We lend robotics kits to schools and want our own arm in them: a 3D-printed desktop robot arm driven by hobby servos, with turn, shoulder and elbow movements and a two-finger gripper. We'd need about 150 a year. The arms stay ours, so when a class breaks one our own people repair it at a bench with hand tools, and we pay for the parts. It has to be a cheap product, both to make and to keep going.

It should pick 20 mm cubes off the desk and carry 8 g at full stretch. I'd like at least 170 mm of reach from the axis it turns on, at least 150 degrees of turn, and joints that move at about 90 degrees a second. The gripper should open to at least 30 mm, because pupils don't aim well. The arm must stand on a bare desk without being clamped, inside a 260 mm circle, and weigh under 200 g without the controller. It's for indoor classroom use, in lessons of about 40 minutes. The controller already exists and stands beside the arm. It gives 5 V at up to 4 A and has four standard servo outputs for three-way plugs at 2.54 mm pitch. It can be programmed to limit the joints' travel.

We have a room of filament printers, a resin printer, a laser cutter, a small mill and lathe, and people for bench assembly. Outside we can use moulders, sheet-metal shops, rubber and turned-part suppliers, and the usual dealers in fasteners and hobby electronics.

The designer's answer:

**What the arm has to carry**

The worst case is the arm straight out with the jaws nearly shut on 8 g. With heavy-end mass estimates, the moment about the shoulder is:

- upper arm: 0.23 N × 26 mm = 6 N mm
- forearm with two servos: 0.38 N × 97 mm = 37 N mm
- gripper: 0.16 N × 160 mm = 26 N mm
- payload: 0.078 N × 186 mm = 15 N mm

That totals 83 N mm before rounding. Reaching 90°/s in 0.3 s adds about 6 N mm.

**1. One 9 g servo type for all four drives.** It stalls at 180 N mm, and I rate it at half of that.

| Drive | Needs, N mm | Rated, N mm |
|---|---|---|
| Turn | 15 friction + 8 acceleration | 90 |
| Shoulder | 83 + 6 | 90 |
| Elbow | 45 static | 90 |

A larger shoulder servo would give more margin, but it adds cost, weight and a second spare. The shoulder is therefore the tight joint. Four stalled servos draw 4 × 0.7 = 2.8 A, within the controller's 4 A.

**2. The elbow servo sits at the elbow.** The alternative is to keep it on the turret and drive the forearm through rods. Its 9 g at 57 mm costs only 5 of the 83 N mm, and rods would add pivots, play and parts to repair. The links are 52 mm from shoulder to elbow and 125 mm from elbow to open finger tips. With the shoulder 20.5 mm ahead of the turning axis, the reach is 198 mm.

**3. Forearm and shoulder upright on the same side of the upper arm.** The servo's own bush is the only shoulder bearing. This layout puts the forearm's middle about 3 mm from the middle of that bush. On the other side it would be about 27 mm away, and 0.62 N would twist the bush with 17 N mm. The price is that the folded forearm can hit the turret, so the controller must hold a combined limit.

**4. The turret runs on the drum's rim.** At full reach the overturning moment about the turning axis is 0.10 N m. Hung on the servo shaft alone, the turret would bend it. Instead a 62 mm disc lies on a 60 mm drum, and the rim bears 0.10 / 0.030 = 3.3 N. The shaft is only pulled, by about 2 N. A ring on the rim runs in a groove with 0.2 mm play at its outer side and centres the disc. Both are greased. A ball bearing would run more freely, but friction takes only 15 of the servo's 90 N mm.

**5. Five plug-in legs.** The loaded arm's centre of mass moves about 55 mm from the axis (100 N mm / 1.83 N). It would tip on the 90 mm flange alone. Three legs on a 114 mm radius support it to 57 mm, which leaves only 2 mm in hand. Four give 81 mm and would also stand; I take five for 92 mm. Separate legs keep the base print small, and a broken leg is replaced alone. Each is wedged in its socket and held by two barbs that tweezers release from below.

**6. Geared cranks and a four-bar for each jaw.** Fingers fixed to the gears would swing through 50° while closing. With 23.8 mm cranks and 20.8 mm guide links they turn only about 9°, so the pads stay nearly parallel. A sliding jaw would stay parallel, but it needs long printed guides. The servo drives one crank, and a 1:1 mesh (module 0.8, 13.6 mm centres) drives the other. Even if crank and finger were one rigid 60 mm lever, each jaw would press with 45 / 60 = 0.75 N. Holding 8 g at a friction of 0.3 needs 0.13 N.

The pivots are 2.9 mm screws in eyes drilled to 2.95 mm. Each screw cuts its thread in both ears of a fork, so it is held at both ends.

**7. Leads that can be parted behind the shoulder.** The servos' 250 mm leads are too short from elbow or gripper to the controller. Each joins a 200 mm extension in a nest behind the shoulder cover, so those two servos can be changed without disturbing the loop under the turret. That loop allows for the turn. A tie on an anchor in the base takes any pull, and part of the drum's floor is open so that the loop is laid and tied in view. The shoulder's own lead ends 80 to 100 mm from the axis, still inside the leg circle, so a third 200 mm extension carries it on from outside the port. Only the friction of the contacts holds that joint, and a pull that parts it leaves the shoulder without power. It needs a clip over both housings, which isn't in the model yet.

**Making**

- All 16 printed pieces, of ten designs, are filament-printed in PLA. Ten moulds would not pay at 150 arms a year, and a repair part can be printed when needed.
- Stress is low: 83 N mm on the upper arm's 20 × 11.6 mm waist is about 0.1 MPa if solid. The large pieces therefore take sparse infill. Cranks and guide links are solid, and the cranks have 0.1 mm layers for their teeth.
- The base prints on its flange and the turret on its disc, so the thrust faces are a top layer and a bed face.
- Legs, upper arm and fingers print with their layers running lengthwise.
- Pivot bores are drilled after printing to make them round.
- Bought: four servos with horns, three extension leads, one cable tie, ten 2 × 8 screws, twelve 2 × 6 and seven 2.9 × 13. The horns are snipped and drilled at the bench.

**Assembly**

1. Centre the servos and push the legs into the base.
2. Lower the base servo 5.5 mm beside its place, slide it in with its lead attached, and screw its tabs.
3. Screw the horn under the turret, grease the rim, set the turret on and tighten the centre screw until the disc no longer rocks.
4. Fit the shoulder servo, then the upper arm with both horns.
5. Screw the gripper servo under the palm, thread its lead through the forearm, then fit the elbow servo.
6. Fit the follower, driven crank, links and fingers, then mount the forearm.
7. Drop the plugs through the turret, join the extensions, try the loop at both ends of the turn, tie it and close the cover.

**Service**

Cross-head drivers, snips and tweezers do the exchanges; new prints and horns also need drilling. The gripper servo comes out only after the elbow servo, because its plug passes through that servo's bay. Changing the base or shoulder servo means cutting the tie.

**Check against the brief**

- Reach 170 mm: met, 198 mm with the jaws open.
- Turn 150°: met, 170°. The remaining 5° at each end allows for the horn's position on its spline.
- 8 g at full reach and 90°/s: to be tested. The estimate is 89 of 90 N mm. If it falls short, the shoulder needs a stronger servo.
- 20 mm cube from the desk: met. With the forearm 56° below level, the tips close on it about 6 mm above the desk.
- Opening 30 mm: met, 40 mm.
- Standing unclamped: met on estimated masses, 55 mm against 92 mm.
- 260 mm circle: met, 228 mm.
- Under 200 g: about 162 g estimated, 182 g at the heavy end; to be weighed.
- 5 V, 4 A: met, 2.8 A at stall.
- 40-minute lessons: to be tested, for servo heat.
- Controller beside the arm: met. All four plugs pass the 114 mm leg circle. The shoulder's needs the third extension for it, and then reaches about 270 mm from the axis (80 + 200 − 8 mm inside the socket). The elbow's plug ends nearest, about 145 mm out, so the controller must stand that close.
- Hand-tool repair: met. How often the screws can be refitted in PLA is to be tested.
- Cheap: not costed. Parts, print and bench time and spares must be added up before release.
- 150 a year: not shown. Print hours per arm must be set against the printers' capacity.

**Weak spots still open**

- Holding full reach for many minutes warms the shoulder servo's PLA seat, so the arm is parked folded. A class may still hold it out, so the controller must time that, or the turret needs a more heat-resistant plastic.
- Counted from the upper arm 21° forward of upright and the forearm 26° below level, the controller must keep elbow ≤ 64° − 1.7 × shoulder. Whether it can link two joints' limits must be asked of the buyer.
- The shut jaws have an estimated 1.3 mm of play. The crank has 4° of travel beyond contact to take it up.
- If the servo stalls wide open with one finger alone blocked, that finger takes about 40 N, close to what printed PLA bears. This is to be tested. The controller should open only to grip 0°, not −10°: that still gives 40 mm, at about 18 N.
- There is no brake. With the power off only gear friction resists sagging; whether it holds at full reach is to be tested. If not, it needs a balance spring.
- Pivot screw points stand 13 − 10.2 = 2.8 mm out under the gripper; for pupils they need blunt ends or caps.

design.py (build123d, millimetres) builds the pieces and their assembly, and ends with product, the parts list, where each made piece names the folder of its shop programs. Its other words: bodies: what moves as one, the first standing still; joins: how the copies of a body hold; joints: a tree, each at 0 in the pose drawn; loops: pins that close a linkage; couples: gears, screws, belts and cables; cables: drawn only; order: each copy with the way it comes from, and how far; show: about six seconds of the product at work; in_place: wound, tied or threaded where it sits; yearly: how many are made in a year; spec: the ratings, loads, sizes and flows of such a product; drives: what moves each axis; tools: tool points with their payload. Part 1 of 2:

FILE: design.py
"""Printed desktop arm: base, shoulder and elbow axes and a geared gripper, on four 9 g servos."""
import math

from build123d import *


# ---- 9 g servo, SG90 class: the origin is on the shaft, level with the upper face of the tabs
SERVO_L, SERVO_W, SERVO_END = 22.6, 12, 6
SERVO_MID = SERVO_L / 2 - SERVO_END
SERVO_BELOW, CASE_TOP, DOME_TOP, SPLINE_TOP = 18.3, 4.1, 7.7, 10.7
DOME_D, IDLER_D, IDLER_X = 11.6, 5.6, 6
TAB_SPAN, TAB_T, TAB_PITCH = 32, 2.5, 27.6
TAB_HOLES = [(SERVO_MID - TAB_PITCH / 2, 0), (SERVO_MID + TAB_PITCH / 2, 0)]
SPLINE_D, SPLINE_ROOT, SPLINE_TEETH, JOURNAL_L = 4.8, 4.4, 21, 4.5
LEAD_Z, CORE_D = -14.8, 1.2
HORN_FACE, HORN_T, HORN_HUB_D, HORN_HUB_H, HORN_RECESS = 11.9, 1.5, 7, 3.8, 0.5
HORN_SPAN, HORN_ROOT, HORN_TIP, HORN_HOLES = 32, 5.6, 4, (5.2, 7.2, 9.2, 11.2, 13.2)  # the double-arm horn as supplied
HORN_REACH, HORN_HOLE, STUB_REACH, STUB_HOLE = 11, HORN_HOLES[1], 7, HORN_HOLES[0]  # where its arms are snipped, and the holes that take screws
PLUG = (14, 7.8, 2.6)
COUPLER, COUPLER_DEPTH, CONTACT_PITCH = (17, 10.4, 4), 8, 2.54  # socket of a servo extension lead, and how far the plug goes in
COUPLING_L = COUPLER[0] - COUPLER_DEPTH + PLUG[0]

# ---- fits and screws
POCKET_PLAY, HORN_PLAY, SNIP_PLAY, RUN_GAP, LEAD_IN = 0.2, 0.1, 0.4, 0.3, 0.4
SMALL_D, SMALL_PILOT, SMALL_CLOSE, SMALL_CLEAR, SMALL_HEAD = 2, 1.6, 2.1, 2.4, 4.6
PIVOT_D, PIVOT_PILOT, PIVOT_BORE = 2.9, 2.3, 2.95  # ST2.9 screws; the eyes are drilled to run on their crests
SMALL_L, STUB_L, PIVOT_L = 8, 6, 13
WELL_D, HORN_PILOT = 5, STUB_L - HORN_T + 0.7  # the way to a horn's centre screw; depth of the pilots for the screws in its arms

# ---- base and legs
LEGS, BASE_TURN = 5, 114.5
FLANGE_D, FLANGE_T, DRUM_D, DRUM_H, DRUM_WALL, FOOT_R, SOCKET_BLEND = 90, 2, 60, 38, 2, 8, 3
SLOT_R, SLOT_W, SLOT_ARC = 39.5, 3.4, 26
PORT_W, PORT_H, PORT_RIM, PORT_OUT, PORT_BLEND = 12, 18, 2, 31.5, 1.2
SOCKET_END, SOCKET_START, LEG_W, LEG_H, LEG_EDGE = 56, 32.5, 12, 9, 2.6
TIP_R, TIP_W, TIP_H, TIP_EDGE = 114, 9, 2.4, 1.2
GROOVE_END, GROOVE_W, GROOVE_DEPTH = 94, 3.4, 0.8
TONGUE_FOOT, TONGUE_W, TONGUE_NECK = 4, 6.6, 6.4
TONGUE_PLAY, TONGUE_GRIP = 0.2, 0.1  # a tongue is narrower than its socket between its sides, and wider between its slanted flanks
PRONG_END, PRONG_W, PRONG_TIP, PRONG_H, PRONG_GAP = 21.5, 1.2, 0.9, 1.6, 1.2
CATCH_R, BARB_H, BARB_ROOM = 24, 0.6, 7.2  # the barbs catch by 0.4; tweezers pinch them free from below
CRADLE_WALL, POST_SIDE, SERVO_ASIDE = 2.4, 3, 5.5  # the base servo is lowered this far off its place, so that its lead passes the post
ANCHOR_X, ANCHOR_W, ANCHOR_TOP, ANCHOR_NOTCH = -21, 4, 5.2, 1.4
TIE_W, TIE_T, TIE_HEAD = 2.5, 1, (4.5, 4.5, 3.6)

# ---- yaw bearing: the disc lies on the drum's rim, and a ring on the rim runs in a groove of the disc; both take PTFE grease.
# At full reach (0.1 N m) the rim bears 3.3 N and drags 0.015 N m; the servo's shaft is pulled by 2 N and not bent
RING_IN, RING_OUT, RING_H, RACE_DEPTH = 24.6, 26.2, 1.2, 1.6
SPLINE_SPARE = 0.2  # the base horn stops short of its spline's end; its centre screw is run in until the disc no longer rocks

# ---- turret and shoulder; heights from the underside of the disc
DISC_Z, DISC_D, DISC_T, DISC_EDGE, BUTTRESS_BLEND = DRUM_H, 62, 3.2, 1, 4
HORN_SEAT, RIB_W, RIB_TOP = 1.6, 7.4, 8
PAD_AT, PAD_D, PAD_H = (-14, 5), 14, 0.8
SHOULDER_X, SHOULDER_H, HEAD_R = -20.5, 62, 14
CHEEK_IN, CHEEK_OUT, COVER_T, CHEEK_WALL = -6.5, -23, 5, 1.5
COLLAR_R, COLLAR_T, COLUMN_WALL, LIP_SPAN = 14.7, 4.6, 2.5, (6, 28)
CHEEK_FOOT, KNEE_FRONT, KNEE_REAR = (-17, 11), (-11.2, 37.5), (17.6, 43)
COLUMN = [(0, -28.8, -18), (12, -27.2, -16.3), (26, -25, -14.2), (40, -23, -11.5), (54, -21, -11)]  # height, nose, front at the cover
GUSSET_GAP = [(CHEEK_OUT, 29), (CHEEK_OUT, 41), (CHEEK_OUT + 4, 43)]
COVER_SCREWS, COVER_SINK, COVER_SKIN, BOSS_D = [(-6, 35), (11.5, 36)], 2, 2, 6
SERVO_SLOPE, SHOULDER_TABS = 43, -14.7
CHUTE_X, CHUTE_W, INLET_X, INLET_W, INLET_D = -4.4, 5, -4.5, 17, 5
NEST_X, NEST_Y, NEST_FACE, NEST_WALL, NEST_SLOT = 4, -17.6, -20.7, 1.6, 1.5  # the seat of the two extension couplings
NEST_PITCH, NEST_H = COUPLER[2] + POCKET_PLAY, COUPLING_L + 2 * POCKET_PLAY
NEST_TOP, BIGHT_R = DISC_T + NEST_H + NEST_WALL, 3.8
NEST_W, NEST_LANES = 2 * NEST_PITCH + POCKET_PLAY, (NEST_X - NEST_PITCH / 2, NEST_X + NEST_PITCH / 2)
NOTCH_W, NOTCH_L = 5, 4.8

# ---- upper arm
UPPER_L, UPPER_LEAN = 52, 21
HUB_D, ELBOW_D, ARM_T, ARM_BACK = 26, 27, 18, 12
SHANK_T, SHANK_W, SHANK_WAIST = 11.6, 24, 20

# ---- forearm: X along it from the elbow, Y toward the servo's underside, Z up from the palm
FOREARM_Y, FOREARM_PITCH = -12, 26
BARREL_D, KNUCKLE_D, KNUCKLE_FACE, ELBOW_TABS = 23, 25, -5.5, 4.3
KNUCKLE = [(0, KNUCKLE_D, 23.4, 6, 11), (5, 24.7, 23.3, 6.5, 11), (13, 23.6, 23, 9, 11), (24, 22.4, 22.4, 11, 11)]  # along, high, wide, corner radii
WRIST_X, WRIST_D, WRIST_FACE, WRIST_BLEND = 50, 23.6, -14.5, 6
SCOOP, SCOOP_TILT, NECK_BLEND, PALM_CORNER = [(48.4, 13.5), (52, 7.6), (62, 2.2)], 12, 6, 2.5
BAY_X, BAY_D, BAY_MOUTH, BAY_LIP = 15, 14.4, 19.4, 9.5
WAY_Y, WAY_W, WAY_H, WAY_ROOF = 7.8, 3.4, 8.4, 1.4
HEADS_R, HEADS_DEPTH = HORN_HOLE + SMALL_HEAD / 2, 1.4  # room in the knuckle for the heads of the elbow horn's screws

# ---- gripper: three layers; the outer two are the ears of its forks, and each pivot screw cuts its thread in both
LAYER, EAR_T, PALM_TOP, FORK_GAP = 3.3, 3.3, 5, 0.15
MID_LOW = PALM_TOP - LAYER
STACK_LOW, STACK_TOP = MID_LOW - FORK_GAP - EAR_T, PALM_TOP + FORK_GAP + EAR_T
STACK = STACK_TOP - STACK_LOW
CRANK_TONGUE = LAYER - 0.2  # the cranks' faces that are printed on support are rough, and get the wider gap
MODULE, TEETH, BACKLASH, GEAR_TOP = 0.8, 17, 0.1, 9.5
GEAR_X, GEAR_Y = 79, MODULE * TEETH / 2
GUIDE_X, GUIDE_Y = 91.3, 4.5
CRANK_L, LINK_L, FINGER_PITCH, CRANK_OPEN = 23.8, 20.8, 12, 64.5
EYE_R, LINK_EYE_R, EAR_R, LINK_W = 3.7, 4, 4.2, 4
HUB_R, PALM_SERVO_TURN, STUB_TURN = 7.4, -130, 10
STUB_FACE = PALM_TOP + 2
PALM_TABS = STUB_FACE - HORN_FACE
EAR_LOW = PALM_TABS + CASE_TOP + RUN_GAP  # the follower's fork passes over the servo
PALM_EDGE = [(57.5, 4.4), (62.2, 2.5), (77, 19), (87.5, 18), (89, 13), (88.6, 10), (GUIDE_X, GUIDE_Y + EYE_R)]
PALM_FAR_EDGE = [(GUIDE_X, -GUIDE_Y - EYE_R), (85, -8.2), (82, -13), (71, -14.5), (65, -12.4), (57.5, -12.4)]
PALM_WINDOW = (-3, 9, 7.2)  # along the servo from and to, and how far to its side
# the finger as it stands open, from its crank pivot: along the forearm, outward
FINGER = [(0, 4.1), (9, 3), (16, 2.9), (35.5, -0.4), (36, -7.1), (27.3, -8.3), (22.6, -4.2), (16, -5.6), (11, -5), (6, -2.6), (0, -4.1)]
FINGER_EDGE = 0.4
FINGER_RECESS = [(17, 0.4), (33, -2.2), (33.2, -5.2), (27.8, -5.8), (23.1, -2), (17, -3.3)]
LUG_WEB = [(3, 175), (3, -25), (5.2, -5), (7, 75), (5.2, 150)]  # from the link's pivot: distance, angle
RECESS_WEB = 1.6

UP = (Align.CENTER, Align.CENTER, Align.MIN)
DOWN = (Align.CENTER, Align.CENTER, Align.MAX)


def polar(r, angle):
    return Vector(r * math.cos(math.radians(angle)), r * math.sin(math.radians(angle)))


def heading(v):
    return math.degrees(math.atan2(v.Y, v.X))


def tangent(point, centre, r, side):
    """Where a line from the point touches the circle."""
    way = Vector(point) - Vector(centre)
    return Vector(centre) + polar(r, heading(way) + side * math.degrees(math.acos(r / way.length)))


def four_bar(angle):
    """The finger's crank pivot and link pivot, for a crank that stands at this angle."""
    a, c = Vector(GEAR_X, GEAR_Y) + polar(CRANK_L, angle), Vector(GUIDE_X, GUIDE_Y)
    d = (a - c).length
    return a, c + polar(LINK_L, heading(a - c) - math.degrees(math.acos((d * d + LINK_L**2 - FINGER_PITCH**2) / (2 * d * LINK_L))))


CRANK_PIN, LINK_PIN = four_bar(CRANK_OPEN)


# ---- outlines that several pieces share
def servo_outline(length=SERVO_L, play=POCKET_PLAY):
    with BuildSketch() as outline:
        with Locations((SERVO_MID, 0)):
            Rectangle(length + 2 * play, SERVO_W + 2 * play)
    return outline.sketch


def dome_outline(play=0.0):
    with BuildSketch() as outline:
        Circle(DOME_D / 2 + play)
        with Locations((IDLER_X, 0)):
            Circle(IDLER_D / 2 + play)
    return outline.sketch


def spline_outline():
    with BuildSketch() as outline:
        Polygon(*[polar((SPLINE_ROOT if k % 2 else SPLINE_D) / 2, k * 180 / SPLINE_TEETH) for k in range(2 * SPLINE_TEETH)], align=None)
    return outline.sketch


def horn_outline(reach, play=0.0):
    """The supplied horn's hub and tapered arms, cut off square at the reach."""
    end, root, tip = (HORN_SPAN - HORN_TIP) / 2, HORN_ROOT / 2 + play, HORN_TIP / 2 + play
    with BuildSketch() as outline:
        Polygon((-end, -tip), (0, -root), (end, -tip), (end, tip), (0, root), (-end, tip), align=None)
        Circle(HORN_HUB_D / 2 + play)
        Rectangle(2 * reach, HORN_SPAN, mode=Mode.INTERSECT)
    return outline.sketch


def flared(sketch_at, plane):
    """A lead-in: the outline widens toward the plane, from below it."""
    with BuildPart() as mouth:
        loft([plane.offset(-LEAD_IN) * sketch_at(0).face(), plane * sketch_at(LEAD_IN).face()], ruled=True)
    return mouth.part


def pilot_hole(depth=SMALL_L - TAB_T + 1):
    """For the 2 mm self-tapping screws, with a lead-in."""
    with BuildPart() as pilot:
        Cylinder(SMALL_PILOT / 2, depth, align=DOWN)
        Cone(SMALL_PILOT / 2, SMALL_PILOT / 2 + 0.3, 0.3, align=DOWN)
    return pilot.part


def facing(seat):
    """The side of a seat that its servo comes from."""
    return Plane(seat.origin, seat.x_dir, -seat.z_dir)


def eye(thickness):
    """The middle layer round a pivot, bevelled to find its way into the fork."""
    with BuildPart() as disc:
        Cylinder(EYE_R, thickness)
        chamfer(disc.edges().filter_by(GeomType.CIRCLE), 0.3)
    return disc.part


def servo_mouth(plane):
    return flared(lambda more: servo_outline(play=POCKET_PLAY + more), plane)


def horn_pocket(plane, depth, reach):
    """The room for a horn, sunk below the plane: its hub and flanks locate it, and its snipped ends lie free."""
    with BuildPart() as pocket:
        extrude(plane * horn_outline(reach + SNIP_PLAY, HORN_PLAY), -depth)
        with Locations(plane):
            Cone(HORN_HUB_D / 2 + HORN_PLAY, HORN_HUB_D / 2 + HORN_PLAY + LEAD_IN, LEAD_IN, align=DOWN)
    return pocket.part


def horn_seat(plane, depth, through):
    """A horn's pocket, the pilots for the two screws that clamp its arms, and the well through which its centre screw goes in."""
    with BuildPart() as seat:
        add(horn_pocket(plane, depth, HORN_REACH))
        with Locations(plane.offset(-depth)):
            Cylinder(WELL_D / 2, through - depth, align=DOWN)
            with GridLocations(2 * HORN_HOLE, 0, 2, 1):
                add(pilot_hole(HORN_PILOT))
    return seat.part


# ---- bought pieces
def make_servo_case():
    with BuildPart() as case:
        with BuildSketch(Plane.XY.offset(-SERVO_BELOW)):
            with Locations((SERVO_MID, 0)):
                RectangleRounded(SERVO_L, SERVO_W, 0.8)
        extrude(amount=SERVO_BELOW + CASE_TOP)
        chamfer(case.edges().group_by(Axis.Z)[0], 0.4)
        for seam in (-SERVO_BELOW + 4.5, -TAB_T - 1):  # between the three parts of the case
            with BuildSketch(Plane.XY.offset(seam)):
                add(servo_outline(play=1))
                with Locations((SERVO_MID, 0)):
                    RectangleRounded(SERVO_L - 0.4, SERVO_W - 0.4, 0.6, mode=Mode.SUBTRACT)
            extrude(amount=0.3, mode=Mode.SUBTRACT)
        with BuildSketch():
            with Locations((SERVO_MID, 0)):
                RectangleRounded(TAB_SPAN, SERVO_W, 1)
                with GridLocations(TAB_SPAN, 0, 2, 1):
                    Rectangle(TAB_SPAN - TAB_PITCH, 1.1, mode=Mode.SUBTRACT)
            with Locations(*TAB_HOLES):
                Circle(1.1, mode=Mode.SUBTRACT)
        extrude(amount=-TAB_T)
        extrude(Plane.XY.offset(CASE_TOP) * dome_outline(), DOME_TOP - CASE_TOP)
        with Locations((0, 0, DOME_TOP)):
            Cylinder(SPLINE_D / 2 + 0.03, JOURNAL_L, align=DOWN, mode=Mode.SUBTRACT)
        with Locations((SERVO_MID, 0, -SERVO_BELOW)):  # wells of the case screws
            with GridLocations(SERVO_L - 3.6, SERVO_W - 3.6, 2, 2):
                Cylinder(1, 0.8, align=UP, mode=Mode.SUBTRACT)
    return case.part


def make_servo_output():
    with BuildPart() as output:
        with Locations((0, 0, DOME_TOP)):
            Cylinder(SPLINE_D / 2, JOURNAL_L - 0.05, align=DOWN)
        extrude(Plane.XY.offset(DOME_TOP) * spline_outline(), SPLINE_TOP - DOME_TOP)
        with Locations((0, 0, SPLINE_TOP)):
            Hole(SMALL_PILOT / 2, 6.5)
    return output.part


def horn(reach, screws_at, hole_d):
    """The supplied horn with both arms snipped, and one hole in each drilled out for a screw."""
    with BuildPart() as piece:
        extrude(Plane.XY.offset(HORN_FACE) * horn_outline(reach), -HORN_T)
        with Locations((0, 0, HORN_FACE)):
            Cylinder(HORN_HUB_D / 2, HORN_HUB_H, align=DOWN)
            CounterBoreHole(1.1, 2.1, HORN_RECESS)
            with Locations(*[(side * x, 0) for x in HORN_HOLES for side in (-1, 1)]):
                Hole(0.5)
            with GridLocations(2 * screws_at, 0, 2, 1):
                Hole(hole_d / 2)
        extrude(Plane.XY.offset(SPLINE_TOP) * spline_outline(), -HORN_HUB_H, mode=Mode.SUBTRACT)
    return piece.part


def make_horn():
    return horn(HORN_REACH, HORN_HOLE, SMALL_CLOSE)


def make_gripper_horn():
    return horn(STUB_REACH, STUB_HOLE, SMALL_PILOT)


def tapping_screw(d, length):
    """Pan head with a cross recess; the head bears on z = 0."""
    head_r, head_h = 0.95 * d, 0.83 * d
    with BuildPart() as screw:
        with BuildSketch(Plane.XZ):
            with BuildLine():
                Polyline((0.6 * d, head_h), (0, head_h), (0, -length), (0.1 * d, -length), (d / 2, 0.8 * d - length), (d / 2, 0), (head_r, 0), (head_r, 0.45 * head_h))
                RadiusArc((head_r, 0.45 * head_h), (0.6 * d, head_h), -0.55 * d)
            make_face()
        revolve(axis=Axis.Z)
        for plane in (Plane.XZ, Plane.YZ):
            with BuildSketch(plane):
                Polygon((-0.15 * d, 0.25 * head_h), (0.15 * d, 0.25 * head_h), (0.52 * d, head_h), (-0.52 * d, head_h), align=None)
            extrude(amount=0.11 * d, both=True, mode=Mode.SUBTRACT)
    return screw.part


def make_servo_screw():
    return tapping_screw(SMALL_D, SMALL_L)


def make_horn_screw():
    return tapping_screw(SMALL_D, STUB_L)


def make_pivot_screw():
    return tapping_screw(PIVOT_D, PIVOT_L)


def make_plug():
    """Three-way servo plug at 2.54 pitch; the lead enters at x = 0, and two bevelled edges key it."""
    length, width, height = PLUG
    with BuildPart() as plug:
        Box(length, width, height, align=(Align.MIN, Align.CENTER, Align.MIN))
        chamfer(plug.edges().filter_by(Axis.X).group_by(Axis.Z)[-1], 0.6)
        with Locations((length, 0, height / 2)):
            with GridLocations(0, CONTACT_PITCH, 1, 3):
                Box(12, 1, 1, mode=Mode.SUBTRACT)
        with Locations((length / 2 - 1, 0, height)):
            with GridLocations(0, CONTACT_PITCH, 1, 3):
                Box(2.5, 1.4, 0.8, mode=Mode.SUBTRACT)
    return plug.part


def make_extension_socket():
    """The shrouded three-pin end of a servo extension lead, keyed like the plug; the lead enters at x = 0."""
    with BuildPart() as socket:
        Box(*COUPLER, align=(Align.MIN, Align.CENTER, Align.CENTER))
        floor = Plane.YZ.offset(COUPLER[0] - COUPLER_DEPTH)
        with BuildSketch(floor) as room:
            Rectangle(PLUG[1] + 0.1, PLUG[2] + 0.1)
            chamfer(room.vertices().group_by(Axis.Y)[-1], 0.6)
        extrude(amount=COUPLER_DEPTH, mode=Mode.SUBTRACT)
        chamfer(socket.faces().sort_by(Axis.X)[-1].inner_wires()[0].edges(), 0.3)
        with BuildSketch(floor):
            with GridLocations(CONTACT_PITCH, 0, 3, 1):
                Rectangle(0.64, 0.64)
        extrude(amount=5.5)
    return socket.part


def make_cable_tie():
    """Drawn shut round the anchor and the four leads; its head lies at the side, where the tail was pulled downward and cut off."""
    low, high = ANCHOR_NOTCH, ANCHOR_TOP + 4 * CORE_D
    with BuildPart() as tie:
        with BuildSketch(Plane.YZ):
            with Locations((0, (low + high) / 2)):
                RectangleRounded(ANCHOR_W + 2 * TIE_T, high - low + 2 * TIE_T, TIE_T)
                Rectangle(ANCHOR_W, high - low, mode=Mode.SUBTRACT)
        extrude(amount=TIE_W / 2, both=True)
        with Locations((0, -ANCHOR_W / 2, ANCHOR_TOP)):
            Box(*TIE_HEAD, align=(Align.CENTER, Align.MAX, Align.CENTER))
    return tie.part


# ---- printed pieces
def leg_section(width, height, edge):
    with BuildSketch() as section:
        Rectangle(width, height, align=(Align.CENTER, Align.MIN))
        fillet(section.vertices().group_by(Axis.Y)[-1], edge)
    return section.sketch


def tongue_section(top, play=0.0, grip=0.0):
    """An octagon with a keel: its 45 degree flanks wedge it up, down and sideways, and print without support."""
    foot, wide, keel = ((w - play) / 2 for w in (TONGUE_FOOT, TONGUE_W, GROOVE_W))
    rise, out = (TONGUE_W - TONGUE_FOOT) / 2, (play + grip) / 2
    half = [(foot + out, 0), (wide, rise - out), (wide, TONGUE_NECK - (wide - keel) + out), (keel, TONGUE_NECK + out), (keel, top)]
    with BuildSketch() as section:
        Polygon(*half, *[(-y, z) for y, z in half[::-1]], align=None)
    return section.sketch


def arch(width, top):
    with BuildSketch() as outline:
        with Locations((0, FLANGE_T)):
            Rectangle(width, top - width / 2 - FLANGE_T, align=(Align.CENTER, Align.MIN))
        with Locations((0, top - width / 2)):
            Circle(width / 2)
    return outline.sketch


BASE_TABS = DISC_Z + HORN_SEAT - HORN_FACE - SPLINE_SPARE


def cradle_outline():
    with BuildSketch() as outline:
        with Locations((SERVO_MID, 0)):
            RectangleRounded(TAB_SPAN + 1, SERVO_W + 2 * (POCKET_PLAY + CRADLE_WALL), 3)
    return outline.sketch


def make_base():
    r, bore, ledge = DRUM_D / 2, DRUM_D / 2 - DRUM_WALL, BASE_TABS - TAB_T
    turns = [Rot(0, 0, k * 360 / LEGS) for k in range(LEGS)]
    socket = leg_section(LEG_W, LEG_H, LEG_EDGE)
    with BuildPart() as base:
        with BuildSketch(Plane.XZ.rotated((0, 0, 180))) as profile:
            Polygon((0, 0), (SOCKET_END + 4, 0), (SOCKET_END + 4, FLANGE_T), (r, FLANGE_T), (r, DRUM_H), (0, DRUM_H), align=None)
            fillet(profile.vertices().sort_by_distance((r, FLANGE_T))[0], FOOT_R)
        revolve(axis=Axis.Z)
        # leg sockets, blended into drum and flange
        add([extrude(turn * (Plane.YZ.offset(bore) * socket), SOCKET_END - bore, mode=Mode.PRIVATE) for turn in turns])
        fillet([e for e in base.edges(Select.NEW) if e.center().Z > 1 and math.hypot(e.center().X, e.center().Y) < SOCKET_END - 1], SOCKET_BLEND)
        with BuildSketch() as plan:
            Circle(FLANGE_D / 2)
            with PolarLocations(SOCKET_END / 2, LEGS):
                Rectangle(SOCKET_END, LEG_W)
            fillet([v for v in plan.vertices() if math.hypot(v.X, v.Y) < SOCKET_END - 1], 1)
        extrude(amount=DRUM_H, mode=Mode.INTERSECT)
        # the cable port and its rim, between two sockets
        extrude(Plane.YZ.offset(-PORT_OUT) * arch(PORT_W + 2 * PORT_RIM, PORT_H + PORT_RIM), 6)
        fillet([e for e in base.edges(Select.NEW) if e.center().Z > FLANGE_T + 1], PORT_BLEND)
        with Locations((0, 0, FLANGE_T)):
            Cylinder(bore, DRUM_H, align=UP, mode=Mode.SUBTRACT)
        # the rim widens inward as a thrust face, and carries the ring that centres the turret
        with BuildSketch(Plane.XZ) as rim:
            with Locations((0, DRUM_H)):
                Polygon((RING_IN, RING_H), (RING_IN, -1), (bore, RING_IN - bore - 1), (bore, 0), (RING_OUT, 0), (RING_OUT, RING_H), align=None)
            chamfer(rim.vertices().group_by(Axis.Y)[-1], LEAD_IN)
        revolve(axis=Axis.Z)
        extrude(Plane.YZ.offset(-SLOT_R) * arch(PORT_W, PORT_H), SLOT_R - bore + 3, mode=Mode.SUBTRACT)
        for turn in turns:
            extrude(turn * (Plane.YZ.offset(SOCKET_START) * tongue_section(LEG_H + SOCKET_BLEND)), SOCKET_END, mode=Mode.SUBTRACT)
        # ways in the floor for the legs' prongs; their barbs spring out behind the step
        with BuildSketch():
            with PolarLocations(CATCH_R, LEGS):
                Rectangle(SOCKET_START + 1 - CATCH_R, TONGUE_FOOT, align=(Align.MIN, Align.CENTER))
                Rectangle(CATCH_R + 0.7 - PRONG_END, BARB_ROOM, align=(Align.MAX, Align.CENTER))
        extrude(amount=FLANGE_T, mode=Mode.SUBTRACT)
        # the floor is open on both sides of the cradle, so that the leads are laid and tied in view from below
        with BuildSketch():
            Circle(CATCH_R)
            Rectangle(CATCH_R, DRUM_D, align=(Align.MIN, Align.CENTER), mode=Mode.SUBTRACT)
            add(cradle_outline(), mode=Mode.SUBTRACT)
        extrude(amount=FLANGE_T, mode=Mode.SUBTRACT)
        # anchor across that opening: a cable tie goes round it in a notch, and takes any pull on the leads
        with Locations((-bore, 0)):
            Box(bore - SERVO_END - POCKET_PLAY, ANCHOR_W, ANCHOR_TOP, align=(Align.MIN, Align.CENTER, Align.MIN))
        with Locations((ANCHOR_X, 0)):
            Box(TIE_W + 2 * RUN_GAP, ANCHOR_W, ANCHOR_NOTCH, align=UP, mode=Mode.SUBTRACT)
        # curved slots, which would take 3 mm hold-down screws; the arm stands without them
        with BuildSketch():
            for k in range(LEGS):
                if k != LEGS // 2:
                    SlotArc(Edge.make_circle(SLOT_R, start_angle=(k + 0.5) * 360 / LEGS - SLOT_ARC / 2, end_angle=(k + 0.5) * 360 / LEGS + SLOT_ARC / 2), SLOT_W)
        extrude(amount=FLANGE_T + 2, mode=Mode.SUBTRACT)
        # cradle of the base servo: two posts and a back wall; the servo slides in from the open side
        with BuildPart() as cradle:
            extrude(Plane.XY.offset(FLANGE_T) * cradle_outline(), ledge - FLANGE_T)
            with BuildSketch(Plane.XY.offset(FLANGE_T)):
                add(servo_outline())
                face, mouth = SERVO_MID + SERVO_L / 2 + POCKET_PLAY, -SERVO_W / 2
                Polygon((-SERVO_END - POCKET_PLAY, LEAD_IN - POST_SIDE), (-SERVO_END - POCKET_PLAY - LEAD_IN, -POST_SIDE), (-TAB_SPAN / 2, -POST_SIDE), (-TAB_SPAN / 2, -SERVO_W),
                        (face + 1, -SERVO_W), (face, mouth), align=None)
            extrude(amount=ledge, mode=Mode.SUBTRACT)
            add(servo_mouth(Plane.XY.offset(ledge)), mode=Mode.SUBTRACT)
            with BuildSketch(Plane.YZ):  # the post at the lead's end is a hook, open to that side
                eaves = BASE_TABS + LEAD_Z + CORE_D
                Polygon((POST_SIDE, FLANGE_T), (POST_SIDE, eaves), (-POST_SIDE, eaves + 2 * POST_SIDE), (-POST_SIDE, FLANGE_T), align=None)
            extrude(amount=-TAB_SPAN / 2, mode=Mode.SUBTRACT)
            with BuildSketch(Plane.XZ):  # cooling window in the back wall
                with Locations((SERVO_MID, FLANGE_T)):
                    Polygon((-9, 0), (9, 0), (9, 9), (0, 19), (-9, 9), align=None)
            extrude(amount=-SERVO_W, mode=Mode.SUBTRACT)
        with Locations(*[(x, y, ledge) for x, y in TAB_HOLES]):
            add(pilot_hole(), mode=Mode.SUBTRACT)
    return base.part


def make_leg():
    slope = math.degrees(math.atan2(LEG_H - TIP_H, TIP_R - SOCKET_END))
    with BuildPart() as leg:
        loft([Plane.YZ.offset(SOCKET_END) * leg_section(LEG_W, LEG_H, LEG_EDGE), Plane.YZ.offset(TIP_R) * leg_section(TIP_W, TIP_H, 1.6)])
        fillet([e for e in leg.faces().sort_by(Axis.X)[-1].edges() if e.center().Z > 0.1], TIP_EDGE)
        with BuildSketch(Plane((SOCKET_END, 0, LEG_H)).rotated((0, slope, 0))):
            SlotOverall(2 * (GROOVE_END - SOCKET_END), GROOVE_W)
        extrude(amount=GROOVE_DEPTH, both=True, mode=Mode.SUBTRACT)
        # the tongue is pushed in between the socket's cheeks, which grip its four flanks, and the shoulder stops on the socket's end
        extrude(Plane.YZ.offset(SOCKET_END) * tongue_section(LEG_H - GROOVE_DEPTH, TONGUE_PLAY, TONGUE_GRIP), SOCKET_START + 0.5 - SOCKET_END)
        chamfer(leg.edges().group_by(Axis.X)[0], 0.4)
        # two barbed prongs keep it there; they lie unbent once it is home
        inner, outer, root, heel = PRONG_GAP / 2, PRONG_GAP / 2 + PRONG_W, SOCKET_START + 1.5, CATCH_R - POCKET_PLAY
        with BuildSketch():
            Polygon((root, inner), (root, outer), (heel, outer), (heel, outer + BARB_H), (heel - 0.6, outer + BARB_H),
                    (PRONG_END, outer + 0.1), (PRONG_END, outer + 0.1 - PRONG_TIP), align=None)
            mirror(about=Plane.XZ)
        extrude(amount=PRONG_H, dir=(0, 0, 1))
    return leg.part


def cheek_outline(inset=0.0):
    """The side view of the upright and its cover."""
    head = (SHOULDER_X, SHOULDER_H)
    over, under = tangent(KNEE_REAR, head, HEAD_R, 1), tangent(KNEE_FRONT, head, HEAD_R, -1)
    with BuildSketch() as outline:
        with BuildLine():
            Polyline(under, KNEE_FRONT, (CHEEK_FOOT[0], 0), (CHEEK_FOOT[1], 0), KNEE_REAR, over)
            ThreePointArc(over, Vector(head) + polar(HEAD_R, 135), under)
        make_face()
        fillet(outline.vertices().sort_by_distance(KNEE_REAR)[0], 12)
        fillet(outline.vertices().sort_by_distance(KNEE_FRONT)[0], 2)
        if inset:
            offset(amount=-inset)
    return outline.sketch


def cheek_room():
    """The hollow between upright and cover, less the bosses of the cover's screws."""
    with BuildSketch() as room:
        add(cheek_outline(CHEEK_WALL))
        with Locations(*COVER_SCREWS):
            Circle(BOSS_D / 2, mode=Mode.SUBTRACT)
        for (x, z), side in zip(COVER_SCREWS, (-1, 1)):
            with Locations((x + side * BOSS_D / 2, z)):
                Rectangle(BOSS_D, BOSS_D, mode=Mode.SUBTRACT)
        with Locations((0, 0)):
            Rectangle(DISC_D, 2 * DISC_T, mode=Mode.SUBTRACT)
    return room.sketch


def column_section(z, nose, front):
    """The buttress that leads the upright into the disc."""
    inner, outer = CHEEK_IN - 0.2, CHEEK_OUT - 1
    with BuildSketch() as section:
        with BuildLine():
            Spline((front + 1, outer), (nose, inner - 5), (nose + 5, inner), tangents=[(-1, 1), (1, 0)])
            Polyline((nose + 5, inner), (-5, inner), (-5, outer), (front + 1, outer))
        make_face()
    return Plane.XY.offset(z) * section.sketch


def across(y):
    """A side view, seen from the cover."""
    return Plane.XZ.offset(-y)


def shoulder_plane(y):
    """The shoulder servo's own axes, at this distance along its shaft."""
    way = polar(1, -SERVO_SLOPE)
    return Plane((SHOULDER_X, y, SHOULDER_H), x_dir=(way.X, 0, way.Y), z_dir=(0, 1, 0))


def make_turret():
    with BuildPart() as turret:
        # the buttress, blended into the disc and cut flush with its rim
        loft([column_section(*row) for row in COLUMN])
        Cylinder(DISC_D, DISC_T, align=UP)
        fillet([e for e in turret.edges(Select.NEW) if e.center().Z > 1], BUTTRESS_BLEND)
        Cylinder(DISC_D / 2, SHOULDER_H, align=UP, mode=Mode.INTERSECT)
        rim = turret.faces().filter_by(GeomType.CYLINDER).sort_by(SortBy.AREA)[-1]
        fillet([e for e in rim.edges() if e.bounding_box().min.Z > 1], DISC_EDGE)
        with Locations((*PAD_AT, DISC_T)):
            Cone(PAD_D / 2, PAD_D / 2 - PAD_H, PAD_H, align=UP)
        with BuildPart() as rib:  # behind the upright, for the horn's screws
            with BuildSketch():
                SlotCenterToCenter(2 * HORN_HOLE, RIB_W, rotation=90)
            extrude(amount=RIB_TOP)
            fillet(rib.edges().group_by(Axis.Z)[-1], 0.8)
        with BuildPart() as cheek:
            extrude(across(CHEEK_IN) * cheek_outline(), CHEEK_IN - CHEEK_OUT, dir=(0, -1, 0))
            fillet([e for e in cheek.faces().sort_by(Axis.Y)[-1].edges() if e.center().Z > 1], 1.2)
        with BuildPart() as collar:
            with Locations(across(CHEEK_OUT)):
                with Locations((SHOULDER_X, SHOULDER_H)):
                    Cylinder(COLLAR_R, COLLAR_T, align=DOWN)
            chamfer(collar.edges().filter_by(GeomType.CIRCLE), 1)
        with BuildSketch(Plane.YZ.offset(SHOULDER_X - 1)):
            Polygon(*GUSSET_GAP[::-1], align=None)
        extrude(amount=KNEE_FRONT[0] - SHOULDER_X + 2, mode=Mode.SUBTRACT)
        # the face for the cover, whose foot is let into the disc
        with Locations((CHEEK_FOOT[1] + 2 * POCKET_PLAY, CHEEK_OUT, 0)):
            Box(DISC_D, DISC_D, SHOULDER_H, align=(Align.MAX, Align.MAX, Align.MIN), mode=Mode.SUBTRACT)
        # room for the servo's tabs and the leads; they come in at the top and go down through the disc
        extrude(across(SHOULDER_TABS) * cheek_room(), SHOULDER_TABS - CHEEK_OUT, dir=(0, -1, 0), mode=Mode.SUBTRACT)
        with BuildSketch(across(SHOULDER_TABS)):
            add(cheek_room())
            Rectangle(DISC_D, 2 * LIP_SPAN[1], mode=Mode.INTERSECT)
        extrude(amount=SHOULDER_TABS - CHEEK_IN + COLUMN_WALL, mode=Mode.SUBTRACT)
        # nest of the two extension couplings: its floor and roof keep plug and socket together, and their leads lie in slots
        with BuildSketch(across(NEST_FACE)):
            add(cheek_room())
            with Locations((NEST_X - NEST_W / 2 - NEST_WALL, DISC_T)):
                Rectangle(DISC_D, NEST_H + NEST_WALL, align=Align.MIN, mode=Mode.INTERSECT)
        extrude(amount=NEST_FACE - CHEEK_IN + COLUMN_WALL)
        with BuildSketch(Plane((NEST_X, 0, DISC_T))):
            half = [(NEST_W / 2 + LEAD_IN, NEST_FACE), (NEST_W / 2, NEST_FACE + LEAD_IN), (NEST_W / 2, NEST_Y + COUPLER[1] / 2 + POCKET_PLAY)]
            Polygon(*half, *[(-x, y) for x, y in half[::-1]], align=None)
        extrude(amount=NEST_H, mode=Mode.SUBTRACT)
        with BuildSketch():
            with Locations(*[(x, NEST_Y + 2 * CORE_D) for x in NEST_LANES]):
                Rectangle(NEST_SLOT, NEST_Y + 2 * CORE_D - CHEEK_OUT, align=(Align.CENTER, Align.MAX))
        extrude(amount=NEST_TOP, mode=Mode.SUBTRACT)
        with BuildSketch():  # the chute passes the plugs, and a gap leads from it to the slots
            with Locations((CHUTE_X - CHUTE_W / 2, CHEEK_OUT)):
                Rectangle(CHUTE_W, PLUG[1] + 1, align=Align.MIN)
                Rectangle(NEST_LANES[1] + NEST_SLOT / 2 - CHUTE_X + CHUTE_W / 2, NEST_FACE - CHEEK_OUT, align=Align.MIN)
        extrude(amount=DISC_T, mode=Mode.SUBTRACT)
        with BuildSketch(shoulder_plane(CHEEK_OUT)):
            with Locations((INLET_X, -SERVO_W / 2 - 0.5)):
                Rectangle(INLET_W, HEAD_R, align=(Align.CENTER, Align.MAX))
        extrude(amount=INLET_D, mode=Mode.SUBTRACT)
        # seat of the shoulder servo
        seat = shoulder_plane(SHOULDER_TABS)
        extrude(seat * servo_outline(), CASE_TOP + RUN_GAP, dir=(0, 1, 0), mode=Mode.SUBTRACT)
        extrude(seat * dome_outline(POCKET_PLAY), DOME_TOP + 1, dir=(0, 1, 0), mode=Mode.SUBTRACT)
        add(servo_mouth(facing(seat)), mode=Mode.SUBTRACT)
        with Locations(facing(seat)):
            with Locations(*TAB_HOLES):
                add(pilot_hole(), mode=Mode.SUBTRACT)
        with Locations(across(CHEEK_OUT)):
            with Locations(*COVER_SCREWS):
                add(pilot_hole(), mode=Mode.SUBTRACT)
        # horn under the disc, and the groove for the drum's ring
        add(horn_seat(Plane((0, 0, 0), x_dir=(0, 1, 0), z_dir=(0, 0, -1)), HORN_SEAT, RIB_TOP), mode=Mode.SUBTRACT)
        with BuildSketch(Plane.XZ):
            inner, outer = RING_IN - RUN_GAP, RING_OUT + POCKET_PLAY
            Polygon((inner, 0), (outer + RUN_GAP, 0), (outer, RUN_GAP), (outer, RACE_DEPTH), (inner, RACE_DEPTH), align=None)
        revolve(axis=Axis.Z, mode=Mode.SUBTRACT)
    return turret.part


def make_shoulder_cover():
    """Its inner face lies on z = 0."""
    with BuildPart() as cover:
        extrude(cheek_outline(), COVER_T, dir=(0, 0, 1))
        rim = lambda k: [e for e in cover.faces().sort_by(Axis.Z)[k].edges() if e.center().Y > 1]
        chamfer(rim(-1), 1)
        chamfer(rim(0), 0.4)
        extrude(cheek_room(), COVER_T - COVER_SKIN, dir=(0, 0, 1), mode=Mode.SUBTRACT)
        with Locations((NEST_X, DISC_T + COUPLER[0] / 2)):  # a pad keeps the couplings in their nest
            Box(NEST_W - 2, COUPLER[0] / 2, COVER_T - COVER_SKIN, align=UP)
        # its foot clears the drum's rim and ring
        with Locations(Plane((0, 0, CHEEK_OUT), z_dir=(0, 1, 0))):
            Cylinder(DISC_D, POCKET_PLAY, align=UP, mode=Mode.SUBTRACT)
            Cylinder(RING_OUT + LEAD_IN, RACE_DEPTH, align=UP, mode=Mode.SUBTRACT)
        # two lips find the upright's walls
        with BuildSketch(Plane.XY.offset(COVER_T - COVER_SKIN)):
            add(cheek_outline(CHEEK_WALL + POCKET_PLAY))
            add(cheek_outline(2 * CHEEK_WALL + POCKET_PLAY), mode=Mode.SUBTRACT)
            with Locations((0, sum(LIP_SPAN) / 2)):
                Rectangle(DISC_D, LIP_SPAN[1] - LIP_SPAN[0] - 2, mode=Mode.INTERSECT)
        extrude(amount=-COVER_T)
        chamfer(cover.edges().group_by(Axis.Z)[0], 0.3)
        with BuildSketch():
            with Locations(Location((SHOULDER_X, SHOULDER_H), -SERVO_SLOPE)):
                add(servo_outline())
                with Locations((-SERVO_END, 0)):
                    RectangleRounded(2 * NOTCH_L, NOTCH_W, 1)
        extrude(amount=COVER_T, mode=Mode.SUBTRACT)
        with Locations(*[(x, y, COVER_T) for x, y in COVER_SCREWS]):
            CounterBoreHole(SMALL_CLEAR / 2, SMALL_HEAD / 2, COVER_SINK)
    return cover.part


# heights of the two horns' faces over the back of the upper arm
SHOULDER_HORN = ARM_BACK - SHOULDER_TABS - HORN_FACE
ELBOW_HORN = ARM_BACK - (FOREARM_Y - ELBOW_TABS) - HORN_FACE


def make_upper_arm():
    """Its back lies on z = 0, with the shoulder axis at the origin."""
    with BuildPart() as arm:
        with BuildSketch():
            with BuildLine():
                for side in (1, -1):
                    ThreePointArc((0, side * SHANK_W / 2), (UPPER_L / 2, side * SHANK_WAIST / 2), (UPPER_L, side * SHANK_W / 2))
                for x in (0, UPPER_L):
                    Line((x, SHANK_W / 2), (x, -SHANK_W / 2))
            make_face()
        extrude(amount=SHANK_T)
        fillet(arm.edges().filter_by(GeomType.CIRCLE).group_by(Axis.Z)[-1], 1.5)
        chamfer(arm.edges().filter_by(GeomType.CIRCLE).group_by(Axis.Z)[0], 0.6)
        for x, d in ((0, HUB_D), (UPPER_L, ELBOW_D)):
            with BuildPart() as drum:
                with Locations((x, 0)):
                    Cylinder(d / 2, ARM_T, align=UP)
                fillet(drum.edges().group_by(Axis.Z)[-1], 1.5)
                chamfer(drum.edges().group_by(Axis.Z)[0], 0.6)
        # horn seats, and wells for the centre screws
        for x, face in ((0, SHOULDER_HORN), (UPPER_L, ELBOW_HORN)):
            add(horn_seat(Plane((x, 0, ARM_T)), ARM_T - face, ARM_T), mode=Mode.SUBTRACT)
            with Locations((x, 0)):
                Cone(WELL_D / 2 + LEAD_IN, WELL_D / 2, LEAD_IN, align=UP, mode=Mode.SUBTRACT)
    return arm.part


def rounded_drum(x, d, y0, y1, edge0, edge1):
    """A drum across the forearm."""
    with BuildPart() as drum:
        with BuildSketch(Plane((x, 0, 0))) as profile:
            Polygon((0, y0), (d / 2, y0), (d / 2, y1), (0, y1), align=None)
            for y, edge in ((y0, edge0), (y1, edge1)):
                fillet(profile.vertices().sort_by_distance((d / 2, y))[0], edge)
        revolve(axis=Axis((x, 0, 0), (0, 1, 0)))
    return drum.part


def knuckle_section(x, high, wide, far_edge, near_edge):
    with BuildSketch() as section:
        Rectangle(wide, high)
        fillet(section.vertices().group_by(Axis.X)[0], far_edge)
        fillet(section.vertices().group_by(Axis.X)[-1], near_edge)
    return Plane.YZ.offset(x) * section.sketch


ELBOW_SEAT = Plane((0, ELBOW_TABS, 0), x_dir=(1, 0, 0), z_dir=(0, -1, 0))
PALM_SEAT = Plane((GEAR_X, GEAR_Y, PALM_TABS), x_dir=polar(1, PALM_SERVO_TURN), z_dir=(0, 0, 1))


def make_forearm():
    r = BARREL_D / 2
    with BuildPart() as forearm:
        with BuildSketch(Plane((1, 0, 0), x_dir=(0, 0, -1), z_dir=(1, 0, 0))):
            Circle(r)
        extrude(amount=WRIST_X - 1)
        add(rounded_drum(WRIST_X, WRIST_D, WRIST_FACE, r + 0.3, 2, r))
        fillet(forearm.edges(Select.NEW), WRIST_BLEND)
        # the knuckle round the elbow servo runs out into the barrel
        loft([knuckle_section(*row) for row in KNUCKLE])
        revolve(knuckle_section(*KNUCKLE[0]).split(Plane.XY, Keep.BOTTOM), Axis.Y, 180)
        # the palm, blended into the wrist boss above and below
        with BuildPart() as palm:
            with BuildSketch() as plan:
                with BuildLine():
                    Polyline(*PALM_FAR_EDGE, *PALM_EDGE)
                    RadiusArc(PALM_EDGE[-1], (GUIDE_X + EYE_R, GUIDE_Y), EYE_R)
                    Line((GUIDE_X + EYE_R, GUIDE_Y), (GUIDE_X + EYE_R, -GUIDE_Y))
                    RadiusArc((GUIDE_X + EYE_R, -GUIDE_Y), PALM_FAR_EDGE[0], EYE_R)
                make_face()
                fillet([plan.vertices().sort_by_distance(p)[0] for p in (*PALM_EDGE[2:4], *PALM_FAR_EDGE[2:5])], PALM_CORNER)
            extrude(amount=r, both=True)
            with BuildSketch(Plane.XZ) as side:
                with Locations((WRIST_X, 0)):
                    Circle(r - 0.6)
                with Locations((WRIST_X, STACK_LOW)):
                    Rectangle(GUIDE_X, PALM_TOP - STACK_LOW, align=(Align.MIN, Align.MIN))
                fillet([v for v in side.vertices() if WRIST_X + r / 2 < v.X < WRIST_X + r], NECK_BLEND)
            extrude(amount=BARREL_D, both=True, mode=Mode.INTERSECT)
        # the barrel's nose is scooped out on the near side
        with BuildSketch(Plane((0, 0, PALM_TOP)).rotated((-SCOOP_TILT, 0, 0))):
            with BuildLine():
                ThreePointArc(*SCOOP)
                Polyline(SCOOP[-1], (SCOOP[-1][0], BARREL_D), (SCOOP[0][0], BARREL_D), SCOOP[0])
            make_face()
        extrude(amount=WRIST_D, both=True, mode=Mode.SUBTRACT)
        # the palm is thinned to the middle layer where the forks straddle it
        with BuildSketch(Plane.XY.offset(MID_LOW)):
            with Locations((GUIDE_X - EYE_R - 0.6, PALM_EDGE[-2][1] + 0.2)):
                Rectangle(20, 40, align=(Align.MIN, Align.MAX))
            with Locations((GEAR_X - EYE_R - 1, -GEAR_Y + EYE_R + 0.6)):
                Rectangle(20, 20, align=(Align.MIN, Align.MAX))
        extrude(amount=-STACK, mode=Mode.SUBTRACT)
        with BuildSketch(PALM_SEAT):  # pads for the gripper servo's tabs
            with Locations((SERVO_MID, 0)):
                RectangleRounded(TAB_SPAN + 0.6, 7, 1)
        extrude(amount=STACK_LOW - PALM_TABS + 1)
        extrude(PALM_SEAT * servo_outline(), CASE_TOP + RUN_GAP + 1, mode=Mode.SUBTRACT)
        with BuildSketch(PALM_SEAT):
            add(dome_outline(POCKET_PLAY))
            with Locations((PALM_WINDOW[0], 0)):
                RectangleRounded(PALM_WINDOW[1] - PALM_WINDOW[0], PALM_WINDOW[2], 1, align=(Align.MIN, Align.MAX))
        extrude(amount=PALM_TOP - PALM_TABS, mode=Mode.SUBTRACT)
        with Locations((GEAR_X, GEAR_Y, PALM_TOP)):
            Cylinder(HUB_R - 0.4, LAYER, align=DOWN, mode=Mode.SUBTRACT)
        with Locations((GEAR_X, -GEAR_Y, PALM_TOP), (GUIDE_X, GUIDE_Y, PALM_TOP), (GUIDE_X, -GUIDE_Y, PALM_TOP)):
            Hole(PIVOT_BORE / 2, LAYER)
        # flats for the upper arm's drum and for the lips of the bay
        with BuildSketch():
            clear = ELBOW_D / 2 + 0.2
            Polygon((-clear, KNUCKLE_FACE), (-clear, KNUCKLE_FACE - r), (clear + r, KNUCKLE_FACE - r), (clear, KNUCKLE_FACE), align=None)
            Polygon((-clear, BAY_LIP), (BAY_X, BAY_LIP), (BAY_X, BAY_LIP + r), (-clear, BAY_LIP + r), align=None)
        extrude(amount=KNUCKLE_D, both=True, mode=Mode.SUBTRACT)
        # bay of the elbow servo, open to the side and the rear
        with BuildSketch(ELBOW_SEAT):
            add(servo_outline(TAB_SPAN))
            with Locations((-SERVO_END - 0.8, 0)):
                Rectangle(KNUCKLE_D, 2 * KNUCKLE_D, align=(Align.MAX, Align.CENTER))
        extrude(amount=-BARREL_D, mode=Mode.SUBTRACT)
        with Locations(facing(ELBOW_SEAT)):
            with Locations((BAY_X, 0)):
                Cone(BAY_D / 2, BAY_MOUTH / 2, r + 0.5 - ELBOW_TABS, align=UP, mode=Mode.SUBTRACT)
        extrude(ELBOW_SEAT * servo_outline(), CASE_TOP + RUN_GAP, mode=Mode.SUBTRACT)
        extrude(ELBOW_SEAT * dome_outline(POCKET_PLAY), ELBOW_TABS - KNUCKLE_FACE, mode=Mode.SUBTRACT)
        with Locations(ELBOW_SEAT.offset(ELBOW_TABS - KNUCKLE_FACE)):
            Cylinder(HEADS_R, HEADS_DEPTH, align=DOWN, mode=Mode.SUBTRACT)
        for seat in (ELBOW_SEAT, PALM_SEAT):
            add(servo_mouth(facing(seat)), mode=Mode.SUBTRACT)
            with Locations(facing(seat)):
                with Locations(*TAB_HOLES):
                    add(pilot_hole(), mode=Mode.SUBTRACT)
        # way for the gripper's lead and its plug
        with BuildSketch(Plane.YZ.offset(BAY_X)) as duct:
            with Locations((WAY_Y, 0)):
                Rectangle(WAY_W, WAY_H)
            chamfer(duct.vertices().group_by(Axis.X)[-1], WAY_ROOF)
        extrude(amount=SCOOP[-1][0] - BAY_X - 3, mode=Mode.SUBTRACT)
    return forearm.part


def gear_outline(first, count):
    """A hub with a sector of involute teeth, 20 degrees pressure angle; the first tooth stands at this angle."""
    pitch_r, pressure = MODULE * TEETH / 2, math.radians(20)
    base_r, root_r, tip_r = pitch_r * math.cos(pressure), pitch_r - 1.25 * MODULE, pitch_r + MODULE
    involute = lambda r: math.tan(math.acos(base_r / r)) - math.acos(base_r / r)
    half = lambda r: math.degrees((math.pi * MODULE - BACKLASH) / 4 / pitch_r + involute(pitch_r) - involute(r))
    radii = [base_r + (tip_r - base_r) * k / 4 for k in range(5)]
    step = 360 / TEETH
    start, end = first - step + half(base_r), first + count * step - half(base_r)
    with BuildSketch() as outline:
        with BuildLine():
            last = polar(root_r, start)
            for k in range(count):
                rise, fall = ([polar(r, first + k * step + side * half(r)) for r in radii] for side in (-1, 1))
                foot, heel = (polar(root_r, first + k * step + side * half(base_r)) for side in (-1, 1))
                RadiusArc(last, foot, -root_r)
                Line(foot, rise[0])
                Spline(*rise)
                RadiusArc(rise[-1], fall[-1], -tip_r)
                Spline(*fall)
                Line(fall[0], heel)
                last = heel
            RadiusArc(last, polar(root_r, end), -root_r)
            Line(polar(root_r, end), polar(HUB_R, end + 8))
            ThreePointArc(polar(HUB_R, end + 8), polar(HUB_R, (start + end) / 2 + 180), polar(HUB_R, start - 8))
            Line(polar(HUB_R, start - 8), polar(root_r, start))
        make_face()
    return outline.sketch


def crank_arm(side):
    """Along X, set to the outer side so that it clears the guide link and the palm until well past the jaws' meeting."""
    with BuildSketch() as outline:
        Polygon((0, side * 0.6), (CRANK_L, side * -0.8), (CRANK_L, side * 3.1), (2, side * (HUB_R - 0.3)), align=None)
    return outline.sketch


def crank(side, first, count, thick_from, low, gap):
    """The gear's axis is Z, the arm lies along X, and its end is a tongue in the middle layer; the gear lies over the palm by the gap."""
    with BuildPart() as piece:
        with BuildSketch(Plane.XY.offset(low)):
            add(crank_arm(side))
        extrude(amount=GEAR_TOP - low, dir=(0, 0, 1))
        with Locations((0, 0, PALM_TOP + gap)):
            Cylinder(thick_from, LAYER + gap + RUN_GAP, align=DOWN, mode=Mode.SUBTRACT)
        with Locations((CRANK_L, 0)):
            Cylinder(EAR_R + 0.4, 4 * STACK, mode=Mode.SUBTRACT)
        with BuildSketch(Plane.XY.offset(MID_LOW)):
            add(crank_arm(side))
            Circle(CRANK_L - EAR_R - 2, mode=Mode.SUBTRACT)
        extrude(amount=CRANK_TONGUE, dir=(0, 0, 1))
        with Locations((CRANK_L, 0, MID_LOW + CRANK_TONGUE / 2)):
            add(eye(CRANK_TONGUE))
            Hole(PIVOT_BORE / 2)
        extrude(Plane.XY.offset(PALM_TOP + gap) * gear_outline(first, count), GEAR_TOP - PALM_TOP - gap, dir=(0, 0, 1))
    return piece.part


STUB_SCREWS = [polar(side * STUB_HOLE, STUB_TURN - CRANK_OPEN) for side in (1, -1)]


def make_driven_crank():
    with BuildPart() as piece:
        add(crank(1, -90 - CRANK_OPEN - 1.25 * 360 / TEETH, 5, 15.3, MID_LOW, RUN_GAP))
        add(horn_pocket(Plane((0, 0, PALM_TOP + RUN_GAP), x_dir=STUB_SCREWS[0], z_dir=(0, 0, -1)), STUB_FACE - PALM_TOP - RUN_GAP, HUB_R + 2), mode=Mode.SUBTRACT)
        with Locations((0, 0, STUB_FACE)):  # room for the head of the centre screw
            Cylinder(2.1, 1.3, align=UP, mode=Mode.SUBTRACT)
        with Locations((0, 0, GEAR_TOP)):
            Hole(1.6)
            with Locations(*STUB_SCREWS):
                Hole(1.1)
    return piece.part

def make_follower_crank():
    with BuildPart() as piece:
        add(crank(-1, 90 + CRANK_OPEN - 3.25 * 360 / TEETH, 6, 10, EAR_LOW, FORK_GAP))
        with Locations((0, 0, EAR_LOW)):  # lower ear, under the palm
            Cylinder(EYE_R, MID_LOW - RUN_GAP - EAR_LOW, align=UP)
        with BuildSketch(Plane.XY.offset(EAR_LOW)):
            Polygon((-EYE_R, -EYE_R), (0, -EYE_R), (2 * HUB_R, -HUB_R), (2 * HUB_R, -2 * HUB_R), (-EYE_R, -2 * HUB_R), align=None)
        extrude(amount=MID_LOW - RUN_GAP - EAR_LOW, dir=(0, 0, 1), mode=Mode.SUBTRACT)
        with Locations((0, 0, GEAR_TOP)):
            Hole(PIVOT_PILOT / 2)
    return piece.part


def make_guide_link():
    """Forked at both ends; the palm's pivot is at the origin."""
    with BuildPart() as link:
        with BuildSketch(Plane.XY.offset(STACK_LOW)):
            Rectangle(LINK_L, LINK_W, align=(Align.MIN, Align.CENTER))
            Circle(EYE_R)
            with Locations((LINK_L, 0)):
                Circle(LINK_EYE_R)
        extrude(amount=STACK)
        with Locations((0, 0, MID_LOW - FORK_GAP), (LINK_L, 0, MID_LOW - FORK_GAP)):
            Box(2 * (LINK_EYE_R + 0.8), 3 * LINK_EYE_R, LAYER + 2 * FORK_GAP, align=UP, mode=Mode.SUBTRACT)
        with Locations((0, 0, STACK_TOP), (LINK_L, 0, STACK_TOP)):
            Hole(PIVOT_PILOT / 2)
    return link.part


def make_finger():
    """The same above and below z = 0, so that one piece serves both sides."""
    pin = LINK_PIN - CRANK_PIN
    with BuildPart() as finger:
        with BuildSketch():
            Polygon(*FINGER[::-1], align=None)
            Circle(EAR_R)
        extrude(amount=STACK / 2, both=True)
        chamfer(finger.edges().filter_by(Plane.XY), FINGER_EDGE)
        with BuildSketch():  # the fork for the crank
            Circle(EAR_R + 0.1)
            Rectangle(1.5 * EAR_R, 4 * EAR_R)
        extrude(amount=LAYER / 2 + FORK_GAP, both=True, mode=Mode.SUBTRACT)
        with Locations(pin):
            Cylinder(LINK_EYE_R + 0.5, STACK, mode=Mode.SUBTRACT)
        with BuildSketch():
            Polygon(*[pin + polar(r, angle) for r, angle in LUG_WEB], align=None)
        extrude(amount=LAYER / 2, both=True)
        with Locations(pin):
            add(eye(LAYER))
            Hole(PIVOT_BORE / 2)
        for side in (1, -1):
            with BuildSketch(Plane.XY.offset(side * RECESS_WEB / 2)) as recess:
                Polygon(*FINGER_RECESS[::-1], align=None)
                fillet(recess.vertices(), 0.9)
            extrude(amount=side * STACK, mode=Mode.SUBTRACT)
        Hole(PIVOT_PILOT / 2)
    return finger.part


# ---- where the links stand
BASE = Rot(0, 0, BASE_TURN)
TURRET = Pos(0, 0, DISC_Z)
SHOULDER = Vector(SHOULDER_X, 0, DISC_Z + SHOULDER_H)
ARM_WAY = Vector(-math.sin(math.radians(UPPER_LEAN)), 0, math.cos(math.radians(UPPER_LEAN)))
ELBOW = SHOULDER + ARM_WAY * UPPER_L
UPPER_ARM = Plane(SHOULDER + (0, ARM_BACK, 0), x_dir=ARM_WAY, z_dir=(0, -1, 0)).location
FOREARM = Pos(ELBOW + (0, FOREARM_Y, 0)) * Rot(0, 0, 180) * Rot(0, FOREARM_PITCH, 0)
COVER = TURRET * across(CHEEK_OUT).location
SERVOS = [BASE * Pos(0, 0, BASE_TABS), TURRET * shoulder_plane(SHOULDER_TABS).location, FOREARM * ELBOW_SEAT.location, FOREARM * PALM_SEAT.location]
DRIVEN = FOREARM * Pos(GEAR_X, GEAR_Y) * Rot(0, 0, CRANK_OPEN)
FOLLOWER = FOREARM * Pos(GEAR_X, -GEAR_Y) * Rot(0, 0, -CRANK_OPEN)
OUTPUTS = [Pos(0, 0, BASE_TABS) * Rot(0, 0, 90),
           UPPER_ARM * Pos(0, 0, SHOULDER_HORN + HORN_FACE) * Rot(180, 0, 0),
           UPPER_ARM * Pos(UPPER_L, 0, ELBOW_HORN + HORN_FACE) * Rot(180, 0, 0),
           FOREARM * Pos(GEAR_X, GEAR_Y, PALM_TABS) * Rot(0, 0, STUB_TURN)]
HORNS = [Pos(0, 0, SPLINE_SPARE) * OUTPUTS[0], *OUTPUTS[1:3]]
LINK_ANGLE = heading(LINK_PIN - Vector(GUIDE_X, GUIDE_Y))
PIVOTS = [(p.X, side * p.Y) for side in (1, -1) for p in (CRANK_PIN, LINK_PIN, Vector(GUIDE_X, GUIDE_Y))]
FLOOR = PLUG[2] / 2
SOCKETS = [*[TURRET * Plane((x, NEST_Y, DISC_T), x_dir=(0, 0, 1), z_dir=(1, 0, 0)).location for x in NEST_LANES],
           Pos(59, -65.5, COUPLER[2] / 2) * Rot(0, 0, 130)]  # the shoulder's lies on the desk, outside the port
PLUGS = [Pos(126, -54.5) * Rot(0, 0, -8), *[SOCKETS[k] * Pos(COUPLING_L, 0, -FLOOR) * Rot(0, 0, 180) for k in (2, 0, 1)]]
EXTENSION_PLUGS = [Pos(113, -67) * Rot(0, 0, -28), Pos(128, -64) * Rot(0, 0, -14), Pos(100, -92) * Rot(0, 0, -25)]

if __name__ == "__main__":
    leg, link, finger = make_leg(), make_guide_link(), make_finger()
    case, output, arm_horn, plug = make_servo_case(), make_servo_output(), make_horn(), make_plug()
    servo_screw, horn_screw, pivot_screw = make_servo_screw(), make_horn_screw(), make_pivot_screw()
    socket = make_extension_socket()
    assembly = Compound(children=[
        BASE * make_base(),  # Base-1
        *[BASE * Rot(0, 0, k * 360 / LEGS) * leg for k in range(LEGS)],  # Leg
        TURRET * make_turret(),  # Turret-1
        COVER * make_shoulder_cover(),  # Shoulder cover-1
        UPPER_ARM * make_upper_arm(),  # Upper arm-1
        FOREARM * make_forearm(),  # Forearm-1
        DRIVEN * make_driven_crank(),  # Driven crank-1
        FOLLOWER * make_follower_crank(),  # Follower crank-1
        *[FOREARM * Pos(GUIDE_X, side * GUIDE_Y) * Rot(0, 0, side * LINK_ANGLE) * link for side in (1, -1)],  # Guide link
        *[FOREARM * Pos(CRANK_PIN.X, side * CRANK_PIN.Y, STACK_LOW + STACK / 2) * Rot(90 - 90 * side, 0, 0) * finger for side in (1, -1)],  # Finger
        *[place * case for place in SERVOS],  # Servo case
        *[place * output for place in OUTPUTS],  # Servo output
        *[place * arm_horn for place in HORNS],  # Horn
        OUTPUTS[3] * make_gripper_horn(),  # Gripper horn-1
        *[SERVOS[0] * Pos(x, y) * servo_screw for x, y in TAB_HOLES],  # Tab screw
        *[place * Pos(x, y, -TAB_T) * Rot(180, 0, 0) * servo_screw for place in SERVOS[1:] for x, y in TAB_HOLES],  # Tab screw
        *[place * Pos(0, 0, HORN_FACE - HORN_RECESS) * horn_screw for place in HORNS],  # Centre screw
        *[COVER * Pos(x, y, COVER_T - COVER_SINK) * servo_screw for x, y in COVER_SCREWS],  # Cover screw
        OUTPUTS[3] * Pos(0, 0, HORN_FACE - HORN_RECESS) * horn_screw,  # Horn screw-1
        *[DRIVEN * Pos(p.X, p.Y, GEAR_TOP) * horn_screw for p in STUB_SCREWS],  # Horn screw
        *[place * Pos(side * HORN_HOLE, 0, HORN_FACE - HORN_T) * Rot(180, 0, 0) * horn_screw for place in HORNS for side in (1, -1)],  # Horn screw
        *[FOREARM * Pos(x, y, STACK_TOP) * pivot_screw for x, y in PIVOTS],  # Pivot screw
        FOLLOWER * Pos(0, 0, GEAR_TOP) * pivot_screw,  # Pivot screw-7
        *[place * plug for place in PLUGS],  # Plug
        *[place * socket for place in SOCKETS],  # Extension socket
        *[place * plug for place in EXTENSION_PLUGS],  # Extension plug
        BASE * Pos(ANCHOR_X, 0) * make_cable_tie(),  # Cable tie-1
    ])


def spot(place, *point):
    return (place * Pos(*point)).position
